**Product:** six-axis industrial robot arm, 10 kg payload, 1,420 mm reach

**Who needs it and why**
- Machine builders buy the arm from us and fit it into their own loading and assembly machines.
- They have little floor, their own control cabinet, and customers who can't wait for a specialist after a collision.

**Performance**
- Payload 10 kg, its centre 100 mm ahead of the tool face and up to 50 mm off the tool axis.
- Reach 1,420 mm from the vertical axis to the wrist centre.
- First three axes at least 180°/s, wrist axes at least 270°/s.
- Turns at least 300° on its foot; the wrist bends at least 100° each way.
- Repeatability ±0.05 mm.

**Fit**
- Stands upright. Four M16 anchors on a 250 mm square.
- Foot and sockets within 350 × 500 mm.
- Tool face to ISO 9409-1-31.5-4-M5.
- At most 180 kg, for the lifting gear in a builder's assembly hall.
- 400 V motor supply, 24 V supply and RS-422 data come from the builder's cabinet, which also holds the drives and safety circuit. All are connected at the foot.

**Environment and duty**
- Two-shift handling work in dust and splashed coolant: IP54.
- Holds its pose with full payload when power fails.
- After a collision at the tool, the builder's own fitter restores the arm within two hours.

**Volume and cost**
- 1,200 arms a year.
- Works cost at most €11,000. Bought drives will take most of it, so our own pieces must stay cheap without tooling that this volume can't repay.
- Processes and suppliers are open.

**Design reasoning**

## What 10 kg does to six joints

The payload weighs 98 N. With the arm stretched level it hangs 1.45 m from the shoulder: 142 N m. With estimated link masses of 18, 16 and 8 kg, the shoulder holds about 390 N m. At the wrist the lever is √(180² + 50²) = 187 mm, so A4 and A5 each hold 18 N m, besides the wrist's own weight.

| Axis | Holds, N m | Drive rated / peak, N m | Motor × ratio, N m | Speed, °/s | Motor, rpm |
|---|---|---|---|---|---|
| A1 | 0 (vertical) | 490 / 1,225 | 6.6 × 122.4 = 808 | 220 | 4,490 |
| A2 | 390 | 680 / 1,800 | 6.6 × 129 = 851 | 210 | 4,520 |
| A3 | 130 | 245 / 612 | 3.2 × 107.7 = 345 | 270 | 4,845 |
| A4 | 18 | 21 / 44 | 0.4 × 83.3 = 33 | 380 | 5,280 |
| A5 | 18 | 24 / 51 | 0.4 × 96 = 38 | 310 | 4,960 |
| A6 | 5 | 11 / 23 | 0.4 × 60 = 24 | 490 | 4,900 |

Motor torques are before losses; all motors may run at 6,000 rpm. Three motor sizes serve six axes, which helps the cost.

## Where the arm and its motors go

| Choice | Alternative | Why it loses |
|---|---|---|
| Shoulder without counterbalance | Spring or gas cylinder | A2 already holds 390 of its rated 680 N m |
| Link arm on one side of the column | Arm between two cheeks | Needs a second aligned bearing. The sideways offset of the masses beyond the link arm adds only 334 N × 0.08 m = 27 N m of tilt at the A2 reducer |
| A1 motor 100 mm off the axis | Motor on the axis | It would block the way of the cables |
| A5 and A6 motors in the forearm | Motors behind the elbow, driving nested tubes | Extra shafts, gears and bearings. The two 0.84 kg motors load A3 by only 8 N m |

Link lengths follow from the reach: 150 + 610 + √(660² + 20²) = 1,420 mm.

## Cables through a turning column

A 21-tooth pinion drives a 79-tooth wheel on a hollow cycloidal reducer. Through its centre runs a steel sleeve with acetal liners of 41 mm bore, enough for a 24 mm trunk. A loop on the base's bottom cover takes up the turn.

A 32 mm conduit then runs from the column along the link arm to the elbow, in five clamps. Short loops keep it close to the arm, but at the ends of A2 and A3 I estimate inner radii of 44 and 50 mm, where 64 is usual. That saves swept space but is too tight for two-shift duty. Before release the loops must grow until both radii reach 64 mm, at the cost of some of that space, and then pass a flex test.

## Shoulder and elbow

The housed cycloidal reducers bring their own main bearings, so the castings need no seats for them. Eighteen M10 screws on a 104 mm circle hold the A2 output: at 50 kN each and a friction of 0.1 they carry 4,680 N m, against the 1,800 N m peak.

Their heads would press on the aluminium arm with 50,000 / 106 mm² = 470 MPa. A 5 mm steel ring under them spreads this to 900,000 / 5,535 mm² = 163 MPa on average, about where sand-cast A356-T6 yields (165 MPa). The peak pressure and the preload lost to creep must be worked out before release; if they are too high, the screws' reserve allows a lower preload.

The hollow link arm is narrowest near mid-length, with a section modulus of about 55 cm³. Even the full A2 peak gives 33 MPa there, a fifth of that yield. The drawing must still call for T6, and fatigue at the open hub recesses is still to be calculated. Iron of the same shape would weigh 2.7 times as much, and each kilogram at the elbow costs A2 6 N m. The links beyond the shoulder are therefore aluminium; the base and column are iron.

## A wrist that comes off in one piece

Everything from the A4 drive to the tool flange is one unit, on four M6 screws and two dowels. The screws lean out 10°, so a straight driver passes the forearm. Two plug pairs under the hood part its harness.

A4 uses a hollow strain wave gear without an output bearing. A 35 × 95 × 15 mm crossed roller bearing carries the forearm instead. The payload puts 98 N × 0.54 m = 53 N m on it, and the forearm's weight brings that to about 70 N m. With 176 N of radial load this is equivalent to 2 × 70 / 0.065 + 176 = 2,330 N, against a static rating of 22.3 kN.

Toothed belts drive A5 and A6. A mitre pair turns the A6 drive through the corner. Bending A5 also turns A6, so the controller must correct for it.

## Oil in, coolant out

Lip seals, O-rings and flange sealant close the gear chambers. Foam gaskets, squeezed by a third, close the connector box and wrist covers. Under the column, a weep hole lets water out; its sill lies 2 mm below the top of the base's deck.

## What 1,200 a year pays for

Machining the links from solid would waste metal and hours, and steel dies for parts this large are hard to repay. Sand casting suits the cost aim. It asks for 1.5° of draft and machining stock on the working faces.

| Pieces | Material | Process |
|---|---|---|
| Base, column | Ductile iron | Sand cast, milled |
| Link arm, elbow, A4 gear housing, forearm, swing housing, connector box | Aluminium A356 | Sand cast, milled |
| A1 gears | 16MnCr5 | Hobbed, case hardened |
| A4 gears | 42CrMo4 | Hobbed |
| Pulleys and caps | Aluminium 7075-T6 | Turned; pulley grooves milled |
| Neck ring, bearing holder | Aluminium 6061-T6 | Turned |
| Cable sleeve, trunnion; cross shaft | C45; 42CrMo4 | Turned |
| Tool flange, cable tube, zero references | Stainless 303 | Turned |
| Wrist covers; clamps | PC-ABS; PA6-GF30 | Moulded |
| Sheet covers, hood, plates, brackets, pressure rings | Steel | Laser cut, bent where needed |
| A5 end plate | Aluminium 6063-T6 | Sawn extrusion |
| Gaskets | Foam, NBR | Die cut |
| Sleeve liners | Acetal | Turned |
| Circuit boards | FR4 | Reflow soldered |

Both wrist covers come from one mould, 2,400 a year. The clamp halves reach 6,000 of each kind. Motors, reducers, bearings, belts, seals and connectors are bought.

## Building and repairing it

1. Join column, A1 reducer and base; fit the cable sleeve and A1 motor.
2. Add the A2 drive, link arm and elbow.
3. Build and wire the wrist on a bench, then screw it on.
4. Lay the main harness, close the covers, fill with oil and set the zeros.

Five pressed bushes guide a mastering probe; a gauge pin sets A6. A small memory board keeps the calibration when the resolver board is changed.

## Check against the brief

| Target | Verdict |
|---|---|
| 10 kg at the stated offset | Holding torque met: A4 is closest, with 18.3 N m from the payload and about 0.4 from the swinging head's own weight, against 21. Acceleration and gear life to be tested |
| Reach 1,420 mm | Met |
| 180 and 270°/s | Met: slowest 210 and 310°/s |
| 300° turn, ±100° bend | Met: 340° and ±120°; resizing A1's stops may take at most 40° of its turn |
| ±0.05 mm | To be tested; there are no encoders on the outputs |
| Anchors, upright stance | Met: four 18 mm holes for M16 on a 250 mm square |
| Tool face | Met in its sizes; eight screw counterbores interrupt the 40 mm pilot, which keeps about 70% of its rim |
| Foot within 350 × 500 mm | Met: about 307 × 416 mm with sockets |
| 180 kg | Not shown: 160 kg is the design mass; the pieces' masses must be added up and the first arm weighed |
| Supplies and data at the foot | Met: 400 V and brake supply at the power socket, 24 V and RS-422 at the data socket |
| IP54 | To be tested |
| Holds without power | To be tested; every motor has a spring-closed brake, and A2's must hold 390 / 129 = 3.0 N m |
| Two-shift duty | Not met until the conduit loops grow; then to be tested, conduit first |
| Two-hour repair | Not met after a crash that breaks a cast stop; to be tested once the stops screw on |
| €11,000 | Not costed: quotes for drives, castings and moulds are needed before release; sand castings, shared motors and the common cover mould serve it |

A4 and A6 have no hard stops, only software limits, so a control fault could overtwist the A4 harness. That could bare a 400 V lead and tear the forearm's earth wire, so A4 must get a hard stop before release. Even a plain fixed one cuts its 370° of turn to under 360°, and without a cushion it is too hard: at 380°/s, 10 kg swinging 187 mm off the axis carries 7.7 J, and to stop that within 1° takes 7.7 / 0.0175 = 440 N m, ten times A4's peak. The cushion, its travel and its place at the neck have still to be worked out. The buffers on the other axes catch slow overruns; after a full-speed crash, buffers and stops must be replaced. The stops of A1 to A3 are cast into the base, column, link arm and elbow, so they must become screwed-on pieces that a fitter can change. On A1 to A3 both buffers and stops must, before release, be sized to hold the arm at full speed with 10 kg, or it could break through and hit someone; this may cost some range. The model doesn't have these changes yet: it still has the tight conduit loops, no hard stop on A4, and the old buffers and stops on A1 to A3.

design.py (build123d, millimetres) builds the pieces and their assembly, and ends with product, the parts list, where each made piece names the folder of its shop programs. Its other words: bodies: what moves as one, the first standing still; joins: how the copies of a body hold; joints: a tree, each at 0 in the pose drawn; couples: gears, screws, belts and cables; order: each copy with the way it comes from, and how far; show: about six seconds of the product at work; stands: false if it is held, hung or bolted down; mounted: what a wall, door or bench holds; carries: the load of its use; yearly: how many are made in a year; spec: the ratings, loads, sizes and flows of such a product; drives: what moves each axis; tools: tool points with their payload; unit: two parts of one bought reducer or screw; harnesses: wires and cables with their ends, holds and runs, cut to length. Part 1 of 4:

FILE: design.py
"""Six-axis industrial arm with an in-line wrist: 10 kg payload, 1420 mm reach."""

import math
from bisect import bisect
from functools import cache
from itertools import accumulate
from typing import NamedTuple

from build123d import *


# ---------------------------------------------------------------- kinds of size

WAYS = {"+X": (1, 0, 0), "-X": (-1, 0, 0), "+Y": (0, 1, 0), "-Y": (0, -1, 0), "+Z": (0, 0, 1), "-Z": (0, 0, -1)}
ACROSS = {"+X": "+Y", "-X": "-Y", "+Y": "+X", "-Y": "+X", "+Z": "+X", "-Z": "+X"}
PITCH = {3: 0.5, 4: 0.7, 5: 0.8, 6: 1, 8: 1.25, 10: 1.5}
MIDDLE = [(0, 0)]


def facing(out, x=0, y=0, z=0):
    """The plane through a point that looks one way."""
    return Plane((x, y, z), WAYS[ACROSS[out]], WAYS[out])


def leaning(plane, turn, lean):
    """The plane turned about its normal, then tipped about its own y."""
    return Plane(plane.location * Rot(0, 0, turn) * Rot(0, lean, 0))


def polar(radius, angle):
    return radius * math.cos(math.radians(angle)), radius * math.sin(math.radians(angle))


def bolt_circle(d, count):
    """Evenly spaced holes that straddle the centre line."""
    return [polar(d / 2, (k + 0.5) * 360 / count) for k in range(count)]


def corners(u, v):
    return [(u, v), (-u, v), (-u, -v), (u, -v)]


class Holes(NamedTuple):
    """Like holes in one face. kind: drill, tap, ream, flat (a counterbore) or notch (a cone of 90 degrees). depth: of the thread or the full diameter."""
    name: str
    plane: Plane
    spots: list
    d: float
    depth: float
    kind: str = "drill"
    fine: float = 0
    stock: float = 0

    @property
    def pitch(self):
        return self.fine or PITCH[self.d]

    @property
    def pilot(self):
        """Diameter and depth of the drill."""
        if self.kind == "tap":
            return round(self.d - self.pitch + 0.01, 1), self.depth + 3 * self.pitch
        return (self.d - 0.2, self.depth + 1) if self.kind == "ream" else (self.d, self.depth)


class Step(NamedTuple):
    """One diameter of a seat, down to its depth. cast: the hole before machining. fit: a pilot, with a lead-in."""
    d: float
    depth: float
    cast: float = 0
    fit: bool = False


class Seat(NamedTuple):
    """A round face and the stepped bore under it."""
    name: str
    plane: Plane
    steps: list
    stock: float = 4


class Spigot(NamedTuple):
    """The diameters that are left standing on a round end of diameter d, each down to its depth."""
    name: str
    plane: Plane
    d: float
    steps: list


class Flat(NamedTuple):
    """A milled pad."""
    name: str
    plane: Plane
    length: float
    width: float
    stock: float = 4
    cutter: float = 20


class Slot(NamedTuple):
    """A blind slot with round ends, along its plane's x. travel: between the centres of its ends."""
    name: str
    plane: Plane
    travel: float
    width: float
    depth: float


class Pin(NamedTuple):
    """A dowel that clocks a joint. It is pressed into one face and enters a radial slot in the other, so that the pilot alone centres the joint.
    gap: what lies between the faces. deeper: how much more of it sits in the hole than in the slot."""
    d: float
    length: float
    at: tuple
    gap: float = 0
    deeper: float = 0

    @property
    def reach(self):
        return (self.length - self.gap - self.deeper) / 2

    def hole(self, plane):
        return Holes("dowel hole", plane, [self.at], self.d, self.reach + self.deeper + 0.5, "ream")

    def slot(self, plane):
        outward = Rot(0, 0, math.degrees(math.atan2(self.at[1], self.at[0])))
        return Slot("dowel slot", Plane(plane.location * Pos(*self.at) * outward), DOWEL_TRAVEL, self.d + PLAY, self.reach + 0.5)


class Lug(NamedTuple):
    """A stop lug of the link arm. x, y: its buffers. root, tip, gauge: the y of its ends and of its zero reference. out: the way along x away from its joint."""
    x: float
    y: float
    root: float
    tip: float
    gauge: float
    width: float
    thickness: float
    buffer: float
    out: int


class Motor(NamedTuple):
    """A servomotor. ends: how far flange, stator, brake and resolver reach behind the mounting face."""
    frame: float
    notch: float
    pilot: float
    pilot_h: float
    circle: float
    screw: float
    ends: tuple
    cap: float
    rotor: float
    journal: float
    shoulder: float
    shaft: float
    shaft_end: float


class Cycloid(NamedTuple):
    """A cycloidal reducer. Lengths count from the case's mounting face toward the output."""
    d: float
    flange: float
    pilot: float
    pilot_h: float
    nose: float
    nose_end: float
    out: float
    out_end: float
    bore: float
    case_spots: list
    case_screw: float
    out_spots: list
    out_screw: float
    case_pin: Pin
    out_pin: Pin


class Wave(NamedTuple):
    """A strain wave gear. Its size is its tooth circle in tenths of an inch. Places count from the case's mounting face, away from the housing."""
    size: int
    d: float
    flange: float
    pilot: float
    pilot_h: float
    out: float
    out_face: float
    case_spots: list
    case_screw: float
    out_spots: list
    out_screw: float
    case_pin: Pin
    out_pin: Pin

    @property
    def mesh(self):
        return self.size * 2.54


# ---------------------------------------------------------------- axes and pose

SHOULDER_X, SHOULDER_Z = 150, 450
LINK = 610
ARM_OFFSET, FOREARM = 20, 660
FLANGE_X = 80
POSE = {"A1": 25, "A2": -134, "A3": 111, "A4": 16, "A5": 45, "A6": 0}
RANGE = {"A1": (-170, 170), "A2": (-185, 65), "A3": (-137, 163), "A4": (-185, 185), "A5": (-120, 120), "A6": (-350, 350)}

# In each link's frame x points along the link and y to the robot's left.
BASE = Rot(0, 0, -90)
COLUMN = BASE * Rot(0, 0, POSE["A1"])
ARM = COLUMN * Pos(SHOULDER_X, 0, SHOULDER_Z) * Rot(0, POSE["A2"], 0)
ELBOW = ARM * Pos(LINK, 0, 0) * Rot(0, POSE["A3"], 0)
FORK = ELBOW * Pos(FOREARM, 0, ARM_OFFSET) * Rot(POSE["A4"], 0, 0)
SWING = FORK * Rot(0, POSE["A5"], 0)
TOOL = SWING * Rot(POSE["A6"], 0, 0)

# ---------------------------------------------------------------- shop standards

DRAFT = 1.5
STOCK = 3  # on cast faces that are machined
LEAD = 0.5  # lead-in chamfer
PLAY = 0.04  # off the diameter of a pilot, and across a dowel's slot
DOWEL_TRAVEL = 1  # along a dowel's slot
O_RING_SEAT = 1.6  # between the faces that squeeze a cord of 2
TIGHT, SLIDING = 0.007, 0.02  # ground k5 under a bearing's turning inner ring, and round its standing outer ring
CLEAR = {3: 3.4, 4: 4.5, 5: 5.5, 6: 6.6, 8: 9, 10: 11}
CAP_HEAD = {3: (5.5, 2.5), 4: (7, 3), 5: (8.5, 4), 6: (10, 5), 8: (13, 6), 10: (16, 8)}  # ISO 4762: head, key
BUTTON_HEAD = {3: (5.7, 1.65, 2), 4: (7.6, 2.2, 2.5), 5: (9.5, 2.75, 3)}  # ISO 7380: head, height, key
LOCK_WASHER, RING_TERMINAL_T = (5.3, 10, 0.6), 0.8  # DIN 6798 A and DIN 46237 for M5
DRILL_POINT = 140

# Zero references: the mastering probe sits on the bush, and its pin finds the bottom of a notch in the next link
ZERO_D, ZERO_H, ZERO_SHANK, ZERO_SHANK_L, ZERO_BORE, ZERO_TIGHT, NOTCH_D = 12, 6, 7, 4, 4, 0.04, 5


def notch(plane):
    return Holes("mastering notch", plane, MIDDLE, NOTCH_D, 0, "notch", stock=1)


def zero_seat(plane, wall):
    """The seat of a zero reference, and the way of the probe's pin through the wall."""
    return Holes("zero reference seat", plane, MIDDLE, ZERO_SHANK, wall + 1, "ream")


# ---------------------------------------------------------------- drives

LARGE = Motor(122, 43, 110, 3.5, 145, 8, (12, 88, 124, 172), 100, 64, 30, 6, 24, 36)
MEDIUM = Motor(80, 26, 70, 3, 90, 5, (8, 78, 108, 158), 74, 42, 20, 6, 16, 30)
SMALL = Motor(50, 17, 30, 2, 58, 3, (5, 47, 64, 75), 44, 24, 10, 3.5, 8, 9.5)
SMALL_SOCKETS, SMALL_SOCKET_Y = 11, 9  # length of the socket block, place of its two sockets
MEDIUM_SOCKET = (58, 13, 112)  # out from the axis, to each side, mouth behind the mounting face
LARGE_SOCKET_X, TOP_SOCKET_H = 72, 12
SOCKET_THREAD, POWER_THREAD = 17, 23  # a stud on each plug for its coupling nut
SPLINE_TEETH, SPLINE_DEPTH, SPLINE_PLAY = 16, 1.2, 0.15
CENTRING_D, CENTRING_L, CENTRING_PLAY = 25, 9, 0.015  # ground seat behind the spline of the large motors
KEY_W, KEYWAY_W, KEY_TOP = 2, 2.02, 4.8  # DIN 6885 on 8 mm shafts, hubs D10

# The reducers have cases to the robot maker's drawing. By friction alone each bolt circle holds twice its peak torque or more.
A1_GEAR = Cycloid(222, 20, 182, 16, 182, 40, 150, 48, 56, bolt_circle(203, 8), 10, bolt_circle(118, 12), 10, Pin(8, 16, (101.5, 0)), Pin(8, 16, (59, 0)))
A2_GEAR = Cycloid(197, 52, 160, 10, 164, 61, 130, 66, 24, bolt_circle(180, 16), 8, bolt_circle(104, 18), 10, Pin(8, 16, (90, 0)), Pin(8, 16, (34, 0)))
A3_GEAR = Cycloid(145, 52, 118, 10, 118, 60, 96, 65, 18, bolt_circle(132, 16), 6, bolt_circle(72, 16), 8, Pin(5, 16, (-66, 0)), Pin(8, 16, (21, 0)))
# A4 only drives: a bearing of its own carries the forearm. A5 and A6 have the flat series' bodies, 70 x 30 and 62 x 26.5, and an input cover behind.
A4_BEARING, A4_BEARING_SPOTS, A4_BEARING_SINK = (35, 95, 15, 62), bolt_circle(83, 8), 4.5  # bore, outside, width, inner ring
A4_GEAR = Wave(17, 74, 14, 60, 14, 60, 26, bolt_circle(67.5, 12), 3, bolt_circle(45, 8), 4, Pin(3, 8, (0, 33.5)), Pin(4, 28, (0, 22.5), A4_BEARING[2], 4))
A5_GEAR = Wave(20, 66, 3, 70, 27, 45, -30, [(x, side * z) for x, z in ((-31, 28), (-46, 28), (-46, 8)) for side in (1, -1)], 4,
               [polar(17, side * a) for a in (50, 77, 103, 130) for side in (1, -1)], 4, Pin(3, 8, (-40, 0)), Pin(3, 8, (-17, 0)))
A6_GEAR = Wave(17, 62, 24.5, 46, 6, 42, 26.5, bolt_circle(55, 8), 3, bolt_circle(36, 8), 3, Pin(3, 8, (0, 27.5)), Pin(3, 8, (-16, 0)))
A5_GEAR_TAIL = 52  # the input cover reaches back so far over the prong
WAVE_BEARING, WAVE_CUP = (2, 9), (11, 22)  # where the rollers and the flexspline's cup lie, from the case's output end
RATIO = {"A1": 32.54, "A2": 129, "A3": 107.66, "A4": 50, "A5": 80, "A6": 50}
MAIN_BEARING = 12  # section of the reducers' angular contact bearings
A6_HEAD_SINK = 2

A1_MODULE, A1_TEETH = 2, (21, 79)
A4_MODULE, A4_TEETH = 1, (27, 45)
A1_CENTRES, A4_CENTRES = A1_MODULE * sum(A1_TEETH) / 2, A4_MODULE * sum(A4_TEETH) / 2
BACKLASH = {A1_MODULE: 0.08, A4_MODULE: 0.06}  # off each wheel's teeth
A1_WHEEL_Z, A1_WHEEL_W, A1_WHEEL_BORE, A1_WHEEL_SPOTS = 30, 16, 66, bolt_circle(80, 6)
A1_PINION_L, A1_PINION_W, A1_PINION_SHANK, A1_PINION_NECK, A1_PINION_SOCKET = 87, 18, 48, 34, 36
A4_WHEEL_Z, A4_WHEEL_W, A4_WHEEL_BORE, A4_WHEEL_SINK, A4_WHEEL_SPOTS = -30, 7, 22, 3.2, bolt_circle(31, 4)
MITRE_TEETH, MITRE_FACE, MITRE_HUB, MITRE_BACK, MITRE_BORE = 20, 4.5, 16, 20, 6  # module 1
MITRE_SEAT, MITRE_STUB, MITRE_PIN, MITRE_PIN_Z = MITRE_BORE + 0.02, MITRE_BORE - 0.01, (2, 14), 14.5  # pinned against a shoulder; pressed on the cross shaft, slid on the A6 gear's input, which bears no press force

BELT_PITCH, BELT_W, BELT_T, PULLEY_TEETH = 5, 9, 1.7, (20, 24)  # HTD 5M
PULLEY_W, PULLEY_RIM, PULLEY_WEB, PULLEY_RECESS, PULLEY_HUB = 10.5, 1, 6.5, 16, 2.5
GROOVE_DEPTH, GROOVE_R, GROOVE_FLARE, GROOVE_TIP_R = 2.2, 1.6, 6, 0.5  # HTD 5M groove: depth, bottom radius, angle of the flanks, tip radius
A5_MOTOR_X, A6_MOTOR_X = -120, -195  # belts of 350 and 500

# Lip seals, of FKM for up to 11 m/s: shaft, bore, width
SLEEVE_SEAL, PINION_SEAL, A2_SEAL, A3_SEAL, A4_SEAL = (55, 72, 8), (48, 62, 8), (40, 55, 8), (30, 42, 7), (18, 24, 4)
A5_SEAL, A6_SEAL = (32, 42, 4), (MITRE_HUB, 22, 3)
SEAL_DEPTH = 16  # under a motor's face

# ---------------------------------------------------------------- conduit clamps

CONDUIT_D, CONDUIT_BORE = 32, 24  # corrugated conduit M32
CLAMP_W, CLAMP_WALL, CLAMP_H, CLAMP_CAP_H, CLAMP_BOSS, CLAMP_SPAN = 22, 3.5, 24, 10, 12, 24
CLAMP_RIB = 1.2  # lies in a groove of the conduit
CLAMP_END_DRAFT = 3  # the mould's halves shut on each other across the ends of the bore
BRACKET_T, BRACKET_FOOT, BRACKET_LEG, BRACKET_W, BRACKET_TOE, BRACKET_BEND = 5, 50, 56, 62, 26, 45
BRACKET_SPOTS = [(-24, 0), (-42, 0)]
CLAMP_SPOTS = [(0, CLAMP_SPAN), (0, -CLAMP_SPAN)]
BRACKET_TAPS = Holes("clamp threads", Plane(leaning(facing("-Z"), 0, BRACKET_BEND).location * Pos(BRACKET_LEG - CLAMP_W / 2, 0)), CLAMP_SPOTS, 5, BRACKET_T + 2, "tap")

# ---------------------------------------------------------------- base

BASE_H, DRUM_D, DRUM_WALL, RIM_D, RIM_H = 260, 298, 11, 306, 22
FOOT, FOOT_H, FOOT_R, ANCHOR_H, ANCHORS = 307, 20, 24, 28, corners(125, 125)
DECK_Z, DECK_T = 194, 18
PLATE_Z = BASE_H + 2
CARRIER_Z = PLATE_Z - A1_GEAR.out_end
BOX_FACE = facing("-X", -164, 0, 110)
BOX_W, BOX_H, BOX_DEPTH, BOX_WALL, BOX_R, BOX_BOSS_Z = 210, 156, 61, 6, 14, 13
BOX_SPOTS, BOX_WINDOW = corners(91, 42), (BOX_W - 70, BOX_H - 20, 16)
STOP_R, STOP_Z, STOP_RIB = 176, 243, 12
STOP_SHELF, STOP_SHELF_Z = (56, 20), 213  # braces the rib from below, under the way of the lug
SLEEVE_BORE, SLEEVE_FLANGE, SLEEVE_FLANGE_T, SLEEVE_L, SLEEVE_SPOTS = 47, 84, 5, 144, bolt_circle(71, 4)
LINER_BORE, LINER_HEAD, LINER_HEAD_H, LINER_L, LINER_TIGHT = 41, 53, 7, 20, 0.1
BARB_D, BARB_Z, BARB_ROOM, BARB_GROOVE = 47.8, 16, 0.2, (48, 3)  # each liner's barb snaps into a groove of the sleeve
DECK_UNDER = facing("-Z", z=DECK_Z - 4)
SLEEVE_TAPS = Holes("sleeve threads", DECK_UNDER, SLEEVE_SPOTS, 5, 13, "tap")
BOX_TAPS = Holes("box threads", BOX_FACE, BOX_SPOTS, 6, 15, "tap")
SOLE = Seat("sole", facing("-Z"), [Step(440, 0, 270)], 8)
BOTTOM_D, BOTTOM_T, BOTTOM_SINK = 299, 2, 5  # the cover under the cable loop
BOTTOM_TAPS = Holes("bottom cover threads", facing("-Z", z=BOTTOM_SINK), bolt_circle(288, 4), 4, 9, "tap")
LOCATING_HOLES = Holes("locating pin holes", SOLE.plane, corners(92, 140), 8, ANCHOR_H + 10, "ream")
BASE_EARTH_TAP = Holes("thread for the cell's bonding lead", facing("+X", FOOT / 2, 0, FOOT_H), MIDDLE, 5, 9, "tap")
A1_ZERO_Y = 145
# The oil of A1 drains through the carrier and the deck to a plug in the drum
DRAIN_R, DRAIN_ANGLE, DRAIN_D, DRAIN_Z, DRAIN_RING = 59, 120, 6, DECK_Z + DECK_T / 2, 8
DRAIN_AT = polar(DRAIN_R, DRAIN_ANGLE)
DRAIN_MOUTH = facing("+Z", *DRAIN_AT, CARRIER_Z)
A1_DRAIN_TAP = Holes("A1 drain", leaning(facing("+Z", z=DRAIN_Z), DRAIN_ANGLE, 90).offset(DRUM_D / 2 - 2), MIDDLE, 10, 11, "tap", 1)
WEEP_D, WEEP_MOUTH, WEEP_L, WEEP_ASIDE, WEEP_Z = 8, 12, 24, 25, DECK_Z + DECK_T + 2  # water that gets in under the column leaves the deck beside the plug
WEEP_SPOTS = [(DRAIN_Z - WEEP_Z, -WEEP_ASIDE)]
BASE_CUTS = [
    Seat("deck underside", DECK_UNDER, [Step(150, 0, 48)]),
    Holes("anchor holes", facing("-Z"), ANCHORS, 18, ANCHOR_H + 8),
    Holes("carrier screw holes", DECK_UNDER, A1_GEAR.out_spots, CLEAR[10], 32),
    SLEEVE_TAPS, Seat("bottom cover seat", SOLE.plane, [Step(BOTTOM_D + 1, BOTTOM_SINK, 270)], 0), BOTTOM_TAPS,
    Seat("rim", facing("+Z", z=BASE_H), [Step(RIM_D + 14, 0, 270)], 8),
    Seat("carrier seat", facing("+Z", z=CARRIER_Z + 4), [Step(180, 0, 48), Step(A1_GEAR.out, 4, 48, True), Step(SLEEVE_SEAL[0], 29, 48, True)]),
    Holes("anchor spot faces", facing("+Z", z=ANCHOR_H), ANCHORS, 36, 0, "flat", stock=12),
    A1_GEAR.out_pin.slot(facing("+Z", z=CARRIER_Z)), notch(facing("+Z", 0, A1_ZERO_Y, BASE_H)),
    Holes("drain well", DRAIN_MOUTH, MIDDLE, DRAIN_D, CARRIER_Z - DRAIN_Z),
    Holes("drain ring seat", DRAIN_MOUTH, MIDDLE, DRAIN_RING + 4, O_RING_SEAT, "flat"),
    Holes("drain spot face", A1_DRAIN_TAP.plane, MIDDLE, 18, 0, "flat", stock=4), A1_DRAIN_TAP,
    Holes("drain way", A1_DRAIN_TAP.plane, MIDDLE, 9, DRUM_D / 2 - 2 - DRAIN_R),
    Holes("weep hole", A1_DRAIN_TAP.plane, WEEP_SPOTS, WEEP_D, WEEP_L, "flat", stock=2),
    Holes("weep hole countersink", A1_DRAIN_TAP.plane.offset(1), WEEP_SPOTS, WEEP_MOUTH, 0, "notch", stock=1),
]

BOARD_W, BOARD_H, BOARD_T, BOARD_AT = 156, 64, 1.6, (0, 34)
BOARD_SPOTS = [*corners(73, 27), (0, 27), (0, -27)]
MEMORY_W, MEMORY_H, MEMORY_AT, MEMORY_SPOTS = 26, 36, (62, -38), [(0, 13.5), (0, -13.5)]
GLAND_AT, GLAND_THREAD, TRUNK_D = (0, -45), 32, 24
EARTH_AT, DATA_AT = (-79, -8), (-76, -42)
LID_T, LID_SPOTS = 4, corners(97, 70)
LID_W, LID_H = BOX_W + 4, BOX_H + 4
BOX_CORNER, BOX_CORNER_R = 21, 8
BOX_REBATE, BOX_REBATE_DEPTH, BOX_GASKET_T = 3.6, 2, 3  # foam squeezed by a third
POWER_CUT, POWER_SPOTS = (84, 36), corners(51.5, 16)  # size 16 B bulkhead housing
DATA_CUT, DATA_SPOTS = 20, corners(9.9, 9.9)  # M23 square flange socket
HATCH_AT, HATCH, HATCH_WINDOW, HATCH_T = (0, 27), (182, 99, 6), (170, 79, 4), 2  # the board, its plugs and the earth screw lie behind it
HATCH_SPOTS, HATCH_GASKET_T, HATCH_GAP = [(x, side * 44.5) for x in (-70, 0, 70) for side in (1, -1)], 1, 0.85


def moved(spots, to):
    return [(u + to[0], v + to[1]) for u, v in spots]


BOX_BOSSES = facing("+Z", z=BOX_BOSS_Z)
BOARD_TAPS = Holes("board threads", BOX_BOSSES, moved(BOARD_SPOTS, BOARD_AT) + moved(MEMORY_SPOTS, MEMORY_AT), 3, 8, "tap")
BOX_EARTH_TAP = Holes("earth thread", BOX_FACE, [EARTH_AT], 5, 13, "tap")  # in the base, so that one screw bonds box and base
LID_TAPS = Holes("plate threads", facing("+Z", z=BOX_DEPTH), LID_SPOTS, 5, 12, "tap")
POWER_TAPS = Holes("power socket threads", facing("+Z", z=LID_T), moved(POWER_SPOTS, GLAND_AT), 4, LID_T + 2, "tap")
DATA_TAPS = Holes("data socket threads", facing("+Z", z=LID_T), moved(DATA_SPOTS, DATA_AT), 3, LID_T + 2, "tap")
HATCH_TAPS = Holes("service cover threads", facing("+Z", z=LID_T), moved(HATCH_SPOTS, HATCH_AT), 4, LID_T + 2, "tap")
BOX_CUTS = [
    Flat("back", facing("-Z"), BOX_W + 50, BOX_H + 44, cutter=63),
    Seat("gland core hole", facing("-Z", *GLAND_AT), [Step(GLAND_THREAD - 1.5, BOX_BOSS_Z + 4)], 0),
    Holes("gland thread", facing("-Z", *GLAND_AT), MIDDLE, GLAND_THREAD, BOX_BOSS_Z + 7, "tap", 1.5),
    Holes("screw holes", facing("-Z"), BOX_SPOTS, CLEAR[6], BOX_BOSS_Z + 3),
    Holes("earth screw hole", facing("-Z", *EARTH_AT), MIDDLE, CLEAR[5], BOX_BOSS_Z + 3),
    Flat("rim", LID_TAPS.plane, BOX_W + 54, BOX_H + 48, cutter=63),
    Holes("board bosses", BOX_BOSSES, BOARD_TAPS.spots, 12, 0, "flat", stock=4),
    Holes("screw bosses", BOX_BOSSES, [*BOX_SPOTS, EARTH_AT], 16, 0, "flat", stock=4),
    LID_TAPS,
]

# ---------------------------------------------------------------- rotating column

PLATE_D, PLATE_TOP, PAD_L, PAD_Y = 304, 286, 140, 161
DOME_D, DOME_TOP, CHAMBER_D, CHAMBER_TOP = 204, 332, 172, 318
PEDESTAL, PEDESTAL_TOP = 126, 384
PINION_POCKET = 108  # deep under the A1 motor's face; it opens into the seat of the reducer's case
BARREL_D, A2_CASE_Y, A2_MOTOR_Y, BARREL_EDGE = 201, -47, 25, 15
NECK_FRONT = 152
# z; y from and to; x of the back; fullness of the section
NECK_ROWS = [(280, -58, 48, 36, 3.2), (305, -42, 29, 38, 4.5), (335, -37, 23, 41, 5), (385, -41, 22, 47, 5), (SHOULDER_Z, -43, 20, 54, 5)]
LUG_W, LUG_ROOT_W = 20, 36
# Corners (x, z) of each A2 stop and of its root; the buffers meet them 2 degrees past the range.
A2_STOPS = [
    ([(92, 331), (174.5, 331), (167.5, 348.5), (135, 348.5), (110, 356), (92, 366)], [(90, 329.5), (177, 329.5), (166, 372), (90, 372)]),
    ([(24, 380), (72, 380), (53, 414), (24, 410.5)], [(22, 378), (90, 378), (66, 428), (22, 413)]),
]
A2_STOP_REACH = 100
A1_FACE = facing("+Z", z=PLATE_Z)
A1_MOTOR_FACE = facing("+Z", -A1_CENTRES, 0, PEDESTAL_TOP)
A2_FACE = facing("+Y", SHOULDER_X, A2_CASE_Y, SHOULDER_Z)
A2_MOTOR_FACE = facing("+Y", SHOULDER_X, A2_MOTOR_Y, SHOULDER_Z)
A1_CASE_TAPS = Holes("A1 case threads", facing("-Z", z=PLATE_Z), A1_GEAR.case_spots, 10, 17.5, "tap")
A2_CASE_TAPS = Holes("A2 case threads", facing("-Y", SHOULDER_X, A2_CASE_Y, SHOULDER_Z), A2_GEAR.case_spots, 8, 16, "tap")
A1_MOTOR_TAPS = Holes("A1 motor threads", A1_MOTOR_FACE, bolt_circle(LARGE.circle, 4), 8, 16, "tap")
A2_MOTOR_TAPS = Holes("A2 motor threads", A2_MOTOR_FACE, bolt_circle(LARGE.circle, 4), 8, 16, "tap")
COLUMN_BRACKET_TAPS = Holes("bracket threads", facing("+Y", -40, PEDESTAL / 2 + 1, 368), BRACKET_SPOTS, 6, 10, "tap")
COLUMN_CLAMP_TAPS = Holes("clamp threads", facing("+X", NECK_FRONT, 13, 313), CLAMP_SPOTS, 5, 10, "tap")
A1_OIL_TAP = Holes("A1 oil hole", facing("+Z", -22, -72, DOME_TOP - 6), MIDDLE, 10, 11, "tap", 1)
A2_OIL_TAPS = Holes("A2 oil holes", A2_MOTOR_FACE, [(0, 69), (0, -69)], 10, 30, "tap", 1)
A1_ZERO = zero_seat(facing("+Z", 0, A1_ZERO_Y, PLATE_TOP), PLATE_TOP - PLATE_Z)
COLUMN_EARTH_TAP = Holes("earth thread", facing("+Z", 0, 124, PLATE_TOP + 2.5), MIDDLE, 5, 9, "tap")
BUFFER_FACES = [facing("+Y", STOP_R, LUG_W / 2, STOP_Z), facing("-Y", STOP_R, -LUG_W / 2, STOP_Z)]
PAD_FACES = [facing("+Y", 0, PAD_Y, 274), facing("-Y", 0, -PAD_Y, 274)]
TOOLING_HOLES = Holes("tooling holes", A1_CASE_TAPS.plane, corners(62, 152) + corners(22, 152), CLEAR[6], 32)
COLUMN_CUTS = [
    Flat("underside", facing("-Z", -25, 0, PLATE_Z), 362, 350, 9, 63),
    Seat("A1 case seat", A1_CASE_TAPS.plane, [Step(A1_GEAR.pilot, A1_GEAR.pilot_h + 1, CHAMBER_D, True)], 0),
    Seat("sleeve seal seat", facing("-Z", z=CHAMBER_TOP), [Step(SLEEVE_SEAL[1], SLEEVE_SEAL[2], 52, True), Step(60, 17, 52)], 1),
    A1_CASE_TAPS, A1_GEAR.case_pin.slot(A1_CASE_TAPS.plane), TOOLING_HOLES,
    Flat("A1 motor face", A1_MOTOR_FACE, PEDESTAL + 10, PEDESTAL + 16, 5),
    Seat("A1 motor seat", A1_MOTOR_FACE, [Step(LARGE.pilot, 4, 46, True), Step(PINION_SEAL[1], SEAL_DEPTH, 46, True), Step(52, 28, 46)], 0),
    A1_MOTOR_TAPS,
    *[Holes("spot face", taps.plane, MIDDLE, 18, 0, "flat", stock=6) for taps in (A1_OIL_TAP, A1_ZERO, COLUMN_EARTH_TAP)],
    A1_OIL_TAP, A1_ZERO, COLUMN_EARTH_TAP,
    Seat("A2 case seat", A2_CASE_TAPS.plane, [Step(BARREL_D + 1, 0, 148), Step(A2_GEAR.pilot, A2_GEAR.pilot_h + 1, 148, True)]),
    A2_CASE_TAPS, A2_GEAR.case_pin.slot(A2_CASE_TAPS.plane),
    Seat("A2 motor seat", A2_MOTOR_FACE, [Step(BARREL_D - 6, 0, 40), Step(LARGE.pilot, 4, 40, True), Step(A2_SEAL[1], SEAL_DEPTH, 40, True), Step(46, 28, 40)]),
    A2_MOTOR_TAPS, A2_OIL_TAPS,
    Flat("bracket pad", COLUMN_BRACKET_TAPS.plane.shift_origin((-66, PEDESTAL / 2 + 1, 368)), 72, 40), COLUMN_BRACKET_TAPS,
    *[Flat("transport pad", face, PAD_L + 20, 40) for face in PAD_FACES],
    *[Holes("transport threads", face, [(-45, 0), (45, 0)], 10, 18, "tap") for face in PAD_FACES],
    *[Holes("buffer face", face, MIDDLE, 24, 0, "flat", stock=4) for face in BUFFER_FACES],
    Holes("buffer thread", BUFFER_FACES[0], MIDDLE, 8, LUG_W + 5, "tap"),
    Holes("clamp faces", COLUMN_CLAMP_TAPS.plane, CLAMP_SPOTS, 14, 0, "flat", stock=4), COLUMN_CLAMP_TAPS,
]

# ---------------------------------------------------------------- link arm

# x; y of the inner face, the crease and the outer face; half widths at these three
LINK_ROWS = [
    (0, -114, -132, -157, 85, 90, 76),
    (70, -114, -138, -171, 71, 80, 57),
    (150, -114, -144, -180, 53, 66, 37),
    (240, -114, -148, -184, 44, 57, 26),
    (330, -111, -147, -183, 42, 54, 24),
    (430, -103, -138, -173, 46, 56, 31),
    (530, -92, -118, -149, 58, 65, 46),
    (LINK, -88, -102, -123, 68, 72, 58),
]
LINK_TIPS = (-114, -124, -137), (-88, -95, -104)
LINK_ROOM = [
    (40, -135, -146, -156, 34, 42, 34),
    (95, -131, -145, -163, 44, 55, 36),
    (150, -126, -144, -169, 42, 53, 29),
    (240, -125, -148, -173, 34, 45, 19),
    (330, -122, -147, -172, 32, 42, 17),
    (430, -115, -138, -162, 35, 44, 22),
    (510, -107, -125, -143, 35, 43, 28),
    (582, -105, -113, -122, 22, 28, 22),
]
HUB_SINK = 3
A2_HUB_Y, A2_HUB_D, A2_RECESS_D, A2_FLOOR_Y = A2_CASE_Y - A2_GEAR.out_end + HUB_SINK, 160, 130, -130
A3_CASE_Y = -22
A3_HUB_Y, A3_HUB_D, A3_RECESS_D, A3_FLOOR_Y = A3_CASE_Y - A3_GEAR.out_end + HUB_SINK, 124, 96, -100
RECESS_NOSE_X, RECESS_NOSE_D = 52, 84
A2_FLOOR, A3_FLOOR = facing("-Y", 0, A2_FLOOR_Y), facing("-Y", LINK, A3_FLOOR_Y)
LINK_CLAMP_TAPS = [Holes("clamp threads", pad, CLAMP_SPOTS, 5, 10, "tap") for pad in (facing("-Y", 165, -188), leaning(facing("-Y", 479, -175), 8, 14))]
PRESSURE_RINGS, PRESSURE_RING_T = {"A2": (80, 125), "A3": (50, 91)}, 5  # steel under the heads of the carrier screws: bore, outside
CARRIER_FACES = [facing("+Y", 0, A2_HUB_Y - HUB_SINK), facing("+Y", LINK, A3_HUB_Y - HUB_SINK)]
CARRIER_RING = 26  # the O-ring round each carrier's bore, which is open to the oil
LINK_LUGS = {"A2": Lug(115, -85, -122, -62, -71, 26, 36, 25, 1), "A3": Lug(LINK - 87, -59, -102, -49, -70, 22, 30, 16, -1)}
LINK_GUSSET, LINK_BUFFER_H = 48, 8
LUG_FACES = {axis: [facing("+Z", lug.x, lug.y, lug.thickness / 2), facing("-Z", lug.x, lug.y, -lug.thickness / 2)] for axis, lug in LINK_LUGS.items()}
LUG_ZEROS = {axis: zero_seat(facing("+X" if lug.out > 0 else "-X", lug.x + lug.out * (lug.width / 2 - 1.5), lug.gauge), lug.width - 1.5) for axis, lug in LINK_LUGS.items()}
LINK_CUTS = [
    Seat("A2 carrier seat", facing("+Y", 0, A2_HUB_Y), [Step(A2_HUB_D + 8, 0), Step(A2_GEAR.out, HUB_SINK, 0, True)], 6),
    Seat("A3 carrier seat", facing("+Y", LINK, A3_HUB_Y), [Step(A3_HUB_D + 8, 0), Step(A3_GEAR.out, HUB_SINK, 0, True)], 6),
    Holes("A2 screw holes", CARRIER_FACES[0], A2_GEAR.out_spots, CLEAR[10], 21),
    Holes("A3 screw holes", CARRIER_FACES[1], A3_GEAR.out_spots, CLEAR[8], 19),
    A2_GEAR.out_pin.slot(CARRIER_FACES[0]), A3_GEAR.out_pin.slot(CARRIER_FACES[1]),
    *[Holes("carrier ring seat", face, MIDDLE, CARRIER_RING + 4, O_RING_SEAT, "flat") for face in CARRIER_FACES],
    *[Flat(f"{axis} zero face", facing("+Y", LUG_ZEROS[axis].plane.origin.X + lug.out * 12, lug.gauge - 7), 24, lug.thickness + 26, lug.tip - lug.gauge + 8) for axis, lug in LINK_LUGS.items()],
    Seat("A2 screw face", A2_FLOOR, [Step(A2_RECESS_D - 4, 0)], 9),
    Seat("A3 screw face", A3_FLOOR, [Step(A3_RECESS_D - 4, 0)], 9),
    *[Flat("clamp pad", taps.plane, 48, 86, 7) for taps in LINK_CLAMP_TAPS], *LINK_CLAMP_TAPS,
    *[Holes(f"{axis} buffer face", face, MIDDLE, LINK_LUGS[axis].buffer + 4, 0, "flat", stock=3) for axis, faces in LUG_FACES.items() for face in faces],
    *[Holes(f"{axis} buffer thread", face, MIDDLE, 8, 12, "tap") for axis, faces in LUG_FACES.items() for face in faces],
]

# ---------------------------------------------------------------- elbow housing and A4 gear housing

ELBOW_D, A3_MOTOR_Y, ELBOW_FRONT, A4_X, NECK_D = 147, 48, 229, 266, 106
# x; y from and to; z from and to; fullness of the section
ELBOW_ROWS = [(15, -18, 42, -62, 64, 2.6), (75, -37, 49, -52, 71, 2.4), (130, -50, 52, -41, 73, 2.2), (185, -53, 53, -34, 73, 2), (ELBOW_FRONT + 6, -53, 53, -33, 73, 2)]
TROUGH_D, TROUGH_X, SLOT_W, SLOT_X = 76, 82, 54, 112
HOOD_X, HOOD_W, HOOD_T, HOOD_BEND, HOOD_HEM, HOOD_TOP, COAMING_TOP = 104, 68, 1.5, 3, 63, 86, 81
HOOD_GASKET_T, HOOD_GASKET_W = 5, 5.2  # foam squeezed to 3.5
WINDOW, WINDOW_D, GROMMET_Y = facing("-Y", 134, 0, 34), 36, 36  # the cables' way in
ELBOW_CLAMP_TURN = -45
ELBOW_CLAMP_TAPS = Holes("clamp threads", leaning(facing("-Y", 176, -58, 28), ELBOW_CLAMP_TURN, -15), CLAMP_SPOTS, 5, 10, "tap")
A3_FACE, A3_MOTOR_FACE = facing("+Y", y=A3_CASE_Y), facing("+Y", y=A3_MOTOR_Y)
A3_CASE_TAPS = Holes("A3 case threads", facing("-Y", y=A3_CASE_Y), A3_GEAR.case_spots, 6, 14.5, "tap")
A3_MOTOR_TAPS = Holes("A3 motor threads", A3_MOTOR_FACE, bolt_circle(MEDIUM.circle, 4), 5, 14, "tap")
# The in-line wrist, from the A4 drive to the flange, is one unit on four screws; they lean out, so that a straight driver passes the forearm
HOUSING_R, HOUSING_ANGLES, HOUSING_LEAN, HOUSING_GRIP, POCKET_W = 44.5, (35, 145, 215, 325), 10, 10, 12
ELBOW_FACE = facing("+X", ELBOW_FRONT, 0, ARM_OFFSET)
HOUSING_TAPS = [Holes("wrist thread", leaning(Plane(ELBOW_FACE.location * Pos(polar(HOUSING_R, a))), a, HOUSING_LEAN), MIDDLE, 6, 17, "tap", stock=2) for a in HOUSING_ANGLES]
DOWEL_SPOTS, DOWEL_D, DOWEL_L = [polar(45, a) for a in (-15, 195)], 5, 16
A3_STOPS, A3_STOP_REACH = (RANGE["A3"][0] - 2, RANGE["A3"][1] + 2), 69
HOOD_SPOTS = [(-44, 0), (44, 0)]
HOOD_TAPS = [Holes("hood threads", facing(out, 168, side * HOOD_W / 2, 68.5), HOOD_SPOTS, 4, 9, "tap") for out, side in (("+Y", 1), ("-Y", -1))]
ELBOW_EARTH_TAP = Holes("earth thread", facing("-Y", 138, -52, -10), MIDDLE, 5, 9, "tap")
CLIP_TAP = Holes("clip thread", facing("-Y", 109, -44, -22), MIDDLE, 5, 9, "tap")
CLIP_BORE, CLIP_T, CLIP_W, CLIP_REACH = 8.5, 1.2, 10, 12.5
A3_OIL_TAP = Holes("A3 oil hole", facing("-X", 2 - ELBOW_D / 2, 0), MIDDLE, 10, 24, "tap", 1)
ELBOW_CUTS = [
    Seat("A3 case seat", A3_CASE_TAPS.plane, [Step(ELBOW_D + 2, 0, 106), Step(A3_GEAR.pilot, A3_GEAR.pilot_h + 1, 106, True)]),
    A3_CASE_TAPS, A3_GEAR.case_pin.slot(A3_CASE_TAPS.plane),
    Flat("clamp pad", ELBOW_CLAMP_TAPS.plane, CLAMP_W + 8, 80, 9), ELBOW_CLAMP_TAPS,
    Seat("A3 motor seat", A3_MOTOR_FACE, [Step(114, 0, 28), Step(MEDIUM.pilot, 4, 28, True), Step(A3_SEAL[1], SEAL_DEPTH, 28, True), Step(34, 26, 28)]),
    A3_MOTOR_TAPS,
    Flat("gasket face", facing("+Z", (HOOD_X + ELBOW_FRONT) / 2, 0, COAMING_TOP), 190, 100, cutter=63),
    *[Flat("hood face", taps.plane.shift_origin(taps.plane.origin + (0, 0, 4)), 152, 20) for taps in HOOD_TAPS], *HOOD_TAPS,
    *[Holes("spot face", taps.plane, MIDDLE, 18, 0, "flat", stock=4) for taps in (ELBOW_EARTH_TAP, CLIP_TAP, A3_OIL_TAP)],
    ELBOW_EARTH_TAP, CLIP_TAP, A3_OIL_TAP,
    Flat("front face", ELBOW_FACE, 150, 150, 9, 63),
    Holes("dowel holes", ELBOW_FACE, DOWEL_SPOTS, DOWEL_D, DOWEL_L / 2, "ream"),
]

A4_FACE = facing("+X", A4_X, 0, ARM_OFFSET)
A4_MOTOR_FACE = facing("-X", ELBOW_FRONT, 0, ARM_OFFSET + A4_CENTRES)
HOUSING_L, HOUSING_WALL, HUMP_W, HUMP_L = A4_X - ELBOW_FRONT, 6, 60, 11
HOUSING_REAR = facing("-X", ELBOW_FRONT, 0, ARM_OFFSET)
# The cable stay: thickness, width, drop under the axis and length of its arm, and the place of its tie
STAY_T, STAY_W, STAY_DROP, STAY_L, STAY_TIE = 1.5, 16, 28, 85, 77
STAY_FOOT, STAY_FOOT_Y = (64, 8), -15
STAY_TAPS = Holes("stay threads", HOUSING_REAR, [(28, STAY_FOOT_Y), (-28, STAY_FOOT_Y)], 3, 8, "tap")
A4_BEARING_TAPS = Holes("A4 bearing threads", A4_FACE, A4_BEARING_SPOTS, 4, 10, "tap")
A4_CASE_TAPS = Holes("A4 case threads", A4_FACE, A4_GEAR.case_spots, 3, 8, "tap")
A4_MOTOR_TAPS = Holes("A4 motor threads", A4_MOTOR_FACE, bolt_circle(SMALL.circle, 4), 3, 7, "tap")
HOUSING_CUTS = [
    Flat("rear face", facing("-X", ELBOW_FRONT, 0, ARM_OFFSET + 6), 150, 160, cutter=63),
    Seat("motor seat", A4_MOTOR_FACE, [Step(SMALL.pilot, 15.5, 0, True)], 0),
    A4_MOTOR_TAPS, STAY_TAPS,
    Holes("dowel hole", HOUSING_REAR, DOWEL_SPOTS[:1], DOWEL_D, DOWEL_L / 2 + 1, "ream"),
    Slot("dowel slot", Plane(HOUSING_REAR.location * Pos(*DOWEL_SPOTS[1])), DOWEL_TRAVEL, DOWEL_D + PLAY, DOWEL_L / 2 + 1),
    Seat("gear seat", A4_FACE, [Step(NECK_D + 6, 0, 48), Step(A4_GEAR.pilot, A4_GEAR.pilot_h + 1, 48, True), Step(56, HOUSING_L - HOUSING_WALL), Step(A4_SEAL[1], HOUSING_L - HOUSING_WALL + A4_SEAL[2], 0, True), Step(20, HOUSING_L + 0.5)]),
    A4_CASE_TAPS, A4_GEAR.case_pin.slot(A4_FACE), A4_BEARING_TAPS,
    *[Flat("screw pocket", Plane(taps.plane.location * Pos(POCKET_W / 2, 0, HOUSING_GRIP) * Rot(0, 0, 180)), 2 * POCKET_W, POCKET_W, HOUSING_L - HOUSING_GRIP + 3, POCKET_W) for taps in HOUSING_TAPS],
    *[Holes("screw hole", taps.plane.offset(HOUSING_GRIP), MIDDLE, CLEAR[6], HOUSING_GRIP + 1) for taps in HOUSING_TAPS],
]
RING_D, RING_L, A4_ZERO_Z = 104, 58, 49
FLUTE_ENDS = [(HOUSING_R + (HOUSING_L + z) * math.tan(math.radians(HOUSING_LEAN)), z) for z in (-1, 42)]  # the screw pockets run out in the neck ring: radius and height
A4_ZERO = zero_seat(facing("-Y", 0, 0.4 - RING_D / 2, A4_ZERO_Z), (RING_D - A4_BEARING[1]) / 2)
RING_CUTS = [Holes("screw holes", facing("-Z"), A4_BEARING_SPOTS, CLEAR[4], A4_GEAR.out_face + 0.5), Holes("spot face", A4_ZERO.plane, MIDDLE, 14, 0, "flat", stock=1), A4_ZERO]
FORK_SPIGOT, TUBE_SINK = 3, 2  # into the A4 bearing, and into the gear's output
TUBE_GAP, TUBE_RING = 0.3, 30  # the forearm clamps the bearing alone, and holds the cable tube through an O-ring
TUBE_BORE, TUBE_COLLAR, TUBE_L = 15, A4_BEARING[2] - FORK_SPIGOT + TUBE_SINK - TUBE_GAP, 77

# ---------------------------------------------------------------- forearm and wrist

FORK_WEB = A4_X + A4_GEAR.out_face + A4_BEARING[2] - FOREARM
FORK_REAR, FORK_SHOULDER, FORK_HUB = FORK_WEB - FORK_SPIGOT, A4_X + RING_L + 1 - FOREARM, A4_BEARING[1] - 2
FORK_WEB_T, FORK_WALL, FORK_R, FORK_GAP, FORK_SIDE, CROTCH_X, CROTCH_R = 12, 6, 46, 64, 45, -72, 6
# x, half width, half height, fullness
FORK_ROWS = [(FORK_REAR - 6, 52, 52, 2), (-338, 52, 52, 2), (-300, 57, 52, 2.5), (-245, 64, 53, 3.5), (-160, 64, 51, 3.9), (-80, 64, 48.5, 4.5), (0, 63, FORK_R, 5)]
BAYS, BAY_H, CROTCH_HOLE = [(-232, -166.5), (-148.5, -88)], 54, 50
COVER_X, COVER_END_R, COVER_WALL = -292, 64, 2.5
GASKET_T, GASKET_W, COVER_FOOT, COVER_FOOT_X = 1.5, 3.2, 1, 40.5  # the bosses stand on the metal and leave the foam two thirds
COVER_SPOTS = [(39.3, 0), *[(x, side * z) for x, z in ((-70, 32), (-157.5, 34), (-256, 30)) for side in (1, -1)]]
COVER_SEAT, COVER_BOSS, COVER_POCKET = 3.5, 10, 6.5
COVER_HOLE = 3.8  # for M3, with room for the scatter of the moulding's shrinkage
MOTOR_PLATE, MOTOR_PLATE_T, MOTOR_PLATE_SPOTS, TENSION = (52, 77), 3, corners(14, 33), 3
HOLDER_PILOT, HOLDER_D, HOLDER_T, HOLDER_SPOTS = 57, 70, 5, bolt_circle(64, 8)
TIE_BAR_AT, TIE_BAR_D, TIE_BAR_L = (-157.5, 24), 6, 90
SIDES = {"A5": ("-Y", -1), "A6": ("+Y", 1)}
SIDE_FACE = {axis: facing(out, y=side * FORK_SIDE) for axis, (out, side) in SIDES.items()}
MOTOR_FACE = {axis: facing(SIDES[axis][0], x, SIDES[axis][1] * FORK_SIDE) for axis, x in (("A5", A5_MOTOR_X), ("A6", A6_MOTOR_X))}
A5_CASE_TAPS = Holes("A5 case threads", SIDE_FACE["A5"], A5_GEAR.case_spots, 4, 8.5, "tap")
HOLDER_TAPS = Holes("holder threads", SIDE_FACE["A6"].offset(-HOLDER_T), HOLDER_SPOTS, 3, 9.5, "tap")
FORK_EARTH_TAP = Holes("earth thread", SIDE_FACE["A5"], [(-250, 0)], 5, 10, "tap")
PLATE_TAPS = {axis: Holes("motor plate threads", face, MOTOR_PLATE_SPOTS, 4, 10, "tap") for axis, face in MOTOR_FACE.items()}
COVER_TAPS = {axis: Holes("cover threads", face, COVER_SPOTS, 3, 7.5, "tap") for axis, face in SIDE_FACE.items()}
MOTOR_PLATE_TAPS = Holes("motor threads", facing("-Z"), bolt_circle(SMALL.circle, 4), 3, MOTOR_PLATE_T + 1.5, "tap")
CROTCH_PLATE, CROTCH_PLATE_T = (54, 80), 3
CROTCH_TAPS = Holes("end plate threads", facing("+X", CROTCH_X), [(0, 33), (0, -33)], 4, 10, "tap")
A5_STOP, A5_STOP_X, A5_BUFFER = RANGE["A5"][1] + 3, 36, (16, 8)  # the buffers meet the nose so far ahead of A5
FORK_REAR_FACE = facing("-X", FORK_REAR)
FORK_BORE, BACK_FACE_D = 30, 53
A4_NOTCH = notch(facing("-Z", A4_X + A4_ZERO_Z - FOREARM, 0, -FORK_HUB / 2))
FORK_CUTS = [
    Seat("rear face", FORK_REAR_FACE, [Step(116, 0, 22), Step(FORK_BORE, FORK_SPIGOT + FORK_WEB_T + 4, 22)], 7),
    Spigot("hub", FORK_REAR_FACE, 116, [Step(A4_BEARING[0] - PLAY, FORK_SPIGOT, fit=True), Step(A4_GEAR.out, FORK_SPIGOT + 1), Step(FORK_HUB, FORK_SHOULDER - FORK_REAR)]),
    Holes("output screw holes", facing("-X", FORK_WEB), A4_GEAR.out_spots, CLEAR[4], FORK_WEB_T + 3), A4_GEAR.out_pin.hole(facing("-X", FORK_WEB)),
    Seat("A5 gear seat", SIDE_FACE["A5"], [Step(A5_GEAR.pilot, FORK_SIDE - FORK_GAP / 2 + 1, 50, True)], 0),
    Seat("holder seat", SIDE_FACE["A6"], [Step(HOLDER_D + 0.4, HOLDER_T, 50), Step(HOLDER_PILOT, FORK_SIDE - FORK_GAP / 2 + 1, 50, True)], 0),
    A5_CASE_TAPS, A5_GEAR.case_pin.slot(SIDE_FACE["A5"]), HOLDER_TAPS, FORK_EARTH_TAP, *PLATE_TAPS.values(), *COVER_TAPS.values(),
    *[Holes("tie bar hole", facing(out, TIE_BAR_AT[0], side * FORK_SIDE, TIE_BAR_AT[1]), MIDDLE, TIE_BAR_D, 10, "ream") for out, side in SIDES.values()],
    Flat("end plate face", CROTCH_TAPS.plane, CROTCH_PLATE[0] + 1, 120, 3),
    A4_NOTCH,
]

SWING_D, SWING_W, NOSE_X, SWING_BORE, SWING_WALL, SWING_RIB = 80, 60, 45, 42, 5, 20
A5_FACE = SIDE_FACE["A5"]
A5_OUT_Y = FORK_SIDE + A5_GEAR.out_face
A6_FACE = facing("+X", NOSE_X)
TRUNNION_Y, TRUNNION_D, TRUNNION_T = 22, 56, 5
SMALL_BEARING, SUPPORT_BEARING = (8, 22, 7, 12.5), (30, 42, 7, 33.8)  # 608 and 6806: bore, outside, width, inner ring
SMALL_JOURNAL, SMALL_SEAT = SMALL_BEARING[0] + TIGHT, SMALL_BEARING[1] + SLIDING
SUPPORT_JOURNAL, SUPPORT_SEAT = SUPPORT_BEARING[0] + TIGHT, SUPPORT_BEARING[1] + SLIDING
SUPPORT_FLOAT = 0.5  # the A5 reducer alone locates the swing housing
CROSS_BEARINGS_Y, SUPPORT_Y = (22, 39), 37
CIRCLIP_GROOVE, CIRCLIP_T = (23, 1.1), 1  # DIN 472 for a bore of 22
MESH_SHIM = (16, 22, 0.2)  # DIN 988, chosen to set the backlash of the mitre gears
PULLEY_Y = FORK_SIDE + SMALL.shoulder
SHAFT_END_Y, SHAFT_START, SHAFT_COLLAR, KEY_Y, KEY_L = FORK_SIDE + SMALL.shaft_end, 9, 11, 50.5, 6
TRUNNION_TAPS = Holes("trunnion threads", facing("+Y", y=TRUNNION_Y), bolt_circle(49, 4), 3, 7, "tap")
A6_CASE_TAPS = Holes("A6 case threads", A6_FACE, A6_GEAR.case_spots, 3, 8.5, "tap")
A5_ZERO = zero_seat(facing("-X", -SWING_D / 2, -22.5), (SWING_D - A5_GEAR.pilot) / 2)

GREASE_TAP = Holes("grease hole", facing("-X", 3.5 - SWING_D / 2), MIDDLE, 10, 14, "tap", 1)
SWING_FLOOR = facing("+Y", y=SWING_WALL - A5_OUT_Y)
SWING_CUTS = [
    *[Flat("side", facing(out, 5, side * SWING_W / 2), 140, 110, cutter=63) for out, side in SIDES.values()],
    Seat("A5 output seat", facing("-Y", y=-SWING_W / 2), [Step(A5_GEAR.pilot + 1, SWING_W / 2 - A5_OUT_Y - 2.5), Step(A5_GEAR.out, SWING_W / 2 - A5_OUT_Y, 0, True)], 0),
    Seat("trunnion seat", facing("+Y", y=SWING_W / 2), [Step(TRUNNION_D + 1, SWING_W / 2 - TRUNNION_Y, 30), Step(SWING_BORE, SWING_W / 2 + A5_OUT_Y - SWING_WALL, 0, True)], 0),
    Holes("output screw holes", facing("-Y", y=-A5_OUT_Y), A5_GEAR.out_spots, CLEAR[4], SWING_WALL + 1), A5_GEAR.out_pin.hole(facing("-Y", y=-A5_OUT_Y)),
    TRUNNION_TAPS,
    Seat("A6 case seat", A6_FACE, [Step(A6_GEAR.d + 10, 0, 18), Step(A6_GEAR.pilot, A6_GEAR.pilot_h + 0.5, 18, True), Step(24, NOSE_X - 6, 18)], 5),
    A6_CASE_TAPS, A6_GEAR.case_pin.slot(A6_FACE),
    Flat("rib", facing("-X", -SWING_D / 2), SWING_W + 24, SWING_RIB + 10, 3), A5_ZERO,
    Holes("plug seat", GREASE_TAP.plane, MIDDLE, 15, 0, "flat", stock=4), GREASE_TAP,
]

# Tool flange to ISO 9409-1-31.5-4-M5
FLANGE_D, FLANGE_CIRCLE, FLANGE_RECESS, FLANGE_RECESS_DEPTH, FLANGE_SPIGOT = 40, 31.5, 20, 5, 16
FLANGE_T = FLANGE_X - NOSE_X - A6_GEAR.out_face
FLANGE_COLLAR, FLANGE_COLLAR_T = 46, 4
FLANGE_FACE = facing("+Z", z=FLANGE_T)
A6_MARK_AT, A6_MARK_D = (0, -FLANGE_COLLAR / 2 - 0.5), 3  # at the zero of A6 a gauge pin in the collar's groove drops into the gear's case
FLANGE_CUTS = [
    Holes("tool threads", FLANGE_FACE, bolt_circle(FLANGE_CIRCLE, 4), 5, FLANGE_T + 2, "tap"),
    Holes("tool dowel hole", FLANGE_FACE, [(FLANGE_CIRCLE / 2, 0)], DOWEL_D, FLANGE_T + 1, "ream"),
    Holes("dowel hole", FLANGE_FACE, [A6_GEAR.out_pin.at], A6_GEAR.out_pin.d, FLANGE_T + 1, "ream"),
    Holes("screw holes", FLANGE_FACE, A6_GEAR.out_spots, CLEAR[3], FLANGE_T + 0.5),
    Holes("counterbores", FLANGE_FACE, A6_GEAR.out_spots, 6, FLANGE_T - FLANGE_COLLAR_T, "flat"),
]


# ---------------------------------------------------------------- features

CUT = Mode.SUBTRACT


def outline(plane, points, radius=0):
    with BuildSketch(plane) as sketch:
        Polygon(*(points if sum(a[0] * b[1] - a[1] * b[0] for a, b in zip(points, [*points[1:], points[0]])) > 0 else points[::-1]), align=None)
        if radius:
            fillet(sketch.vertices(), radius)
    return sketch.sketch


def oblong(plane, length, width, radius=0, at=(0, 0)):
    return outline(plane, moved(corners(length / 2, width / 2), at), radius)


def circles(plane, d, spots=MIDDLE):
    with BuildSketch(plane) as sketch:
        with Locations(*spots):
            Circle(d / 2)
    return sketch.sketch


def slotted(plane, travel, width):
    with BuildSketch(plane) as sketch:
        SlotCenterToCenter(travel, width)
    return sketch.sketch


def turned(profile, plane=Plane.XY, mode=Mode.ADD):
    """Revolves corners (diameter, height) or (diameter, height, fillet) about the plane's normal."""
    with BuildSketch(Plane(plane.origin, plane.x_dir, -plane.y_dir)) as half:
        add(outline(Plane.XY, [(p[0] / 2, p[1]) for p in profile]))
        for d, h, radius in (p for p in profile if len(p) == 3):
            fillet(half.vertices().sort_by_distance((d / 2, h, 0))[0], radius)
    revolve(half.sketch, Axis(plane.origin, plane.z_dir), mode=mode)


def band(inner, outer, start, end):
    return [(inner, start), (outer, start), (outer, end), (inner, end)]


def drafted(sketch, up, down=0, mode=Mode.ADD):
    """A prism that tapers away from the parting on both sides."""
    for amount in (up, -down):
        if amount:
            extrude(sketch, amount, taper=DRAFT, mode=mode)


def ridged(plane, pull, reach, size):
    """Trims the stock on a face that lies along the pull to a low ridge, which draws from the sand."""
    rise = reach * math.tan(math.radians(DRAFT))
    side = Plane(plane.origin, WAYS[pull], Vector(WAYS[pull]).cross(plane.z_dir))
    extrude(outline(side, [(-reach, 2), (0, 2 + rise), (reach, 2), (reach, 12), (-reach, 12)]), size / 2, both=True, mode=CUT)


def drilled(holes):
    d, depth = holes.pilot
    point = {"flat": 0, "notch": d / 2}.get(holes.kind, d / 2 / math.tan(math.radians(DRILL_POINT / 2)))
    shoulder = [(d, -holes.depth), (d, -depth)] if d < holes.d else []
    with BuildPart(mode=Mode.PRIVATE) as tool:
        turned([(0, holes.stock), (holes.d, holes.stock), (holes.d, -holes.depth), *shoulder, (0, -depth - point)])
    add([holes.plane.location * Pos(u, v) * tool.part.solid() for u, v in holes.spots], mode=CUT)


def machined(*cuts):
    for cut in cuts:
        if isinstance(cut, Holes):
            drilled(cut)
        elif isinstance(cut, Flat):
            extrude(oblong(cut.plane, cut.length, cut.width, cut.cutter / 2 - 0.01), cut.stock, mode=CUT)
        elif isinstance(cut, Slot):
            extrude(slotted(cut.plane, cut.travel, cut.width), -cut.depth, mode=CUT)
        elif isinstance(cut, Spigot):
            for step in cut.steps:
                lead = [(step.d, -LEAD), (step.d - 2 * LEAD, 0), (step.d - 2 * LEAD, 1)] if step.fit else [(step.d, 1)]
                turned([(cut.d, 1), (cut.d, -step.depth), (step.d, -step.depth), *lead], cut.plane, CUT)
        else:
            profile, top = [(0, cut.stock)], cut.stock
            for step in cut.steps:
                mouth = min(top, 0)
                lead = [(step.d + 2 * LEAD, top)] * (top > 0) + [(step.d + 2 * LEAD, mouth), (step.d, mouth - LEAD)]
                profile += [*(lead if step.fit else [(step.d, top)]), (step.d, -step.depth)]
                top = -step.depth
            turned([*profile, (0, top)], cut.plane, CUT)


def through(spots, d):
    with Locations(*spots):
        Hole(d / 2)


def eased(rows, count):
    """Rows at even steps, on curves that pass through the given ones and never overshoot them."""
    steps = [math.hypot(b[0] - a[0], max(abs(v - u) for u, v in zip(a[1:], b[1:]))) for a, b in zip(rows, rows[1:])]
    rates = [[(v - u) / h for u, v in zip(a, b)] for a, b, h in zip(rows, rows[1:], steps)]
    slopes = [rates[0], *([2 * p * q / (p + q) if p * q > 0 else 0 for p, q in zip(a, b)] for a, b in zip(rates, rates[1:])), rates[-1]]
    out = []
    for i in range(count):
        s, k = i * sum(steps) / (count - 1), 0
        while k < len(steps) - 1 and s > steps[k]:
            s, k = s - steps[k], k + 1
        t, h = s / steps[k], steps[k]
        out.append([(1 + 2 * t) * (1 - t) ** 2 * a + t * (1 - t) ** 2 * h * p + t * t * (3 - 2 * t) * b + t * t * (t - 1) * h * q for a, b, p, q in zip(rows[k], rows[k + 1], slopes[k], slopes[k + 1])])
    return out


def oval(x, y0, y1, z0, z1, n):
    """A section across x: an ellipse at n = 2, nearly square at 6. Both halves lean in from y = 0 by the draft."""
    z, half, edges = (z0 + z1) / 2, (z1 - z0) / 2, []
    for wide in (y1, y0):
        lean = min(math.tan(math.radians(DRAFT)) * abs(wide), 0.6 * half)
        turns = [k * math.pi / 400 for k in range(401)]
        rise = [abs(math.sin(t)) ** (2 / n) if 0 < k < 400 else 0 for k, t in enumerate(turns)]
        fine = [(x, wide * r, z + (half - lean * r) * math.copysign(abs(math.cos(t)) ** (2 / n), math.cos(t))) for t, r in zip(turns, rise)]
        run = [0, *accumulate(math.dist(a, b) for a, b in zip(fine, fine[1:]))]
        spots = [(bisect(run, s := run[-1] * k / 12) - 1, s) for k in range(1, 12)]
        points = [fine[0], *([a + (b - a) * (s - run[i]) / (run[i + 1] - run[i]) for a, b in zip(fine[i], fine[i + 1])] for i, s in spots), fine[-1]]
        ways = [Vector(0, way * wide, -lean).normalized() * (run[-1] / 12) for way in (1, -1)]
        edges.append(Edge.make_spline([Vector(*p) for p in points], ways, parameters=list(range(13)), scale=False))
    return Wire(edges)
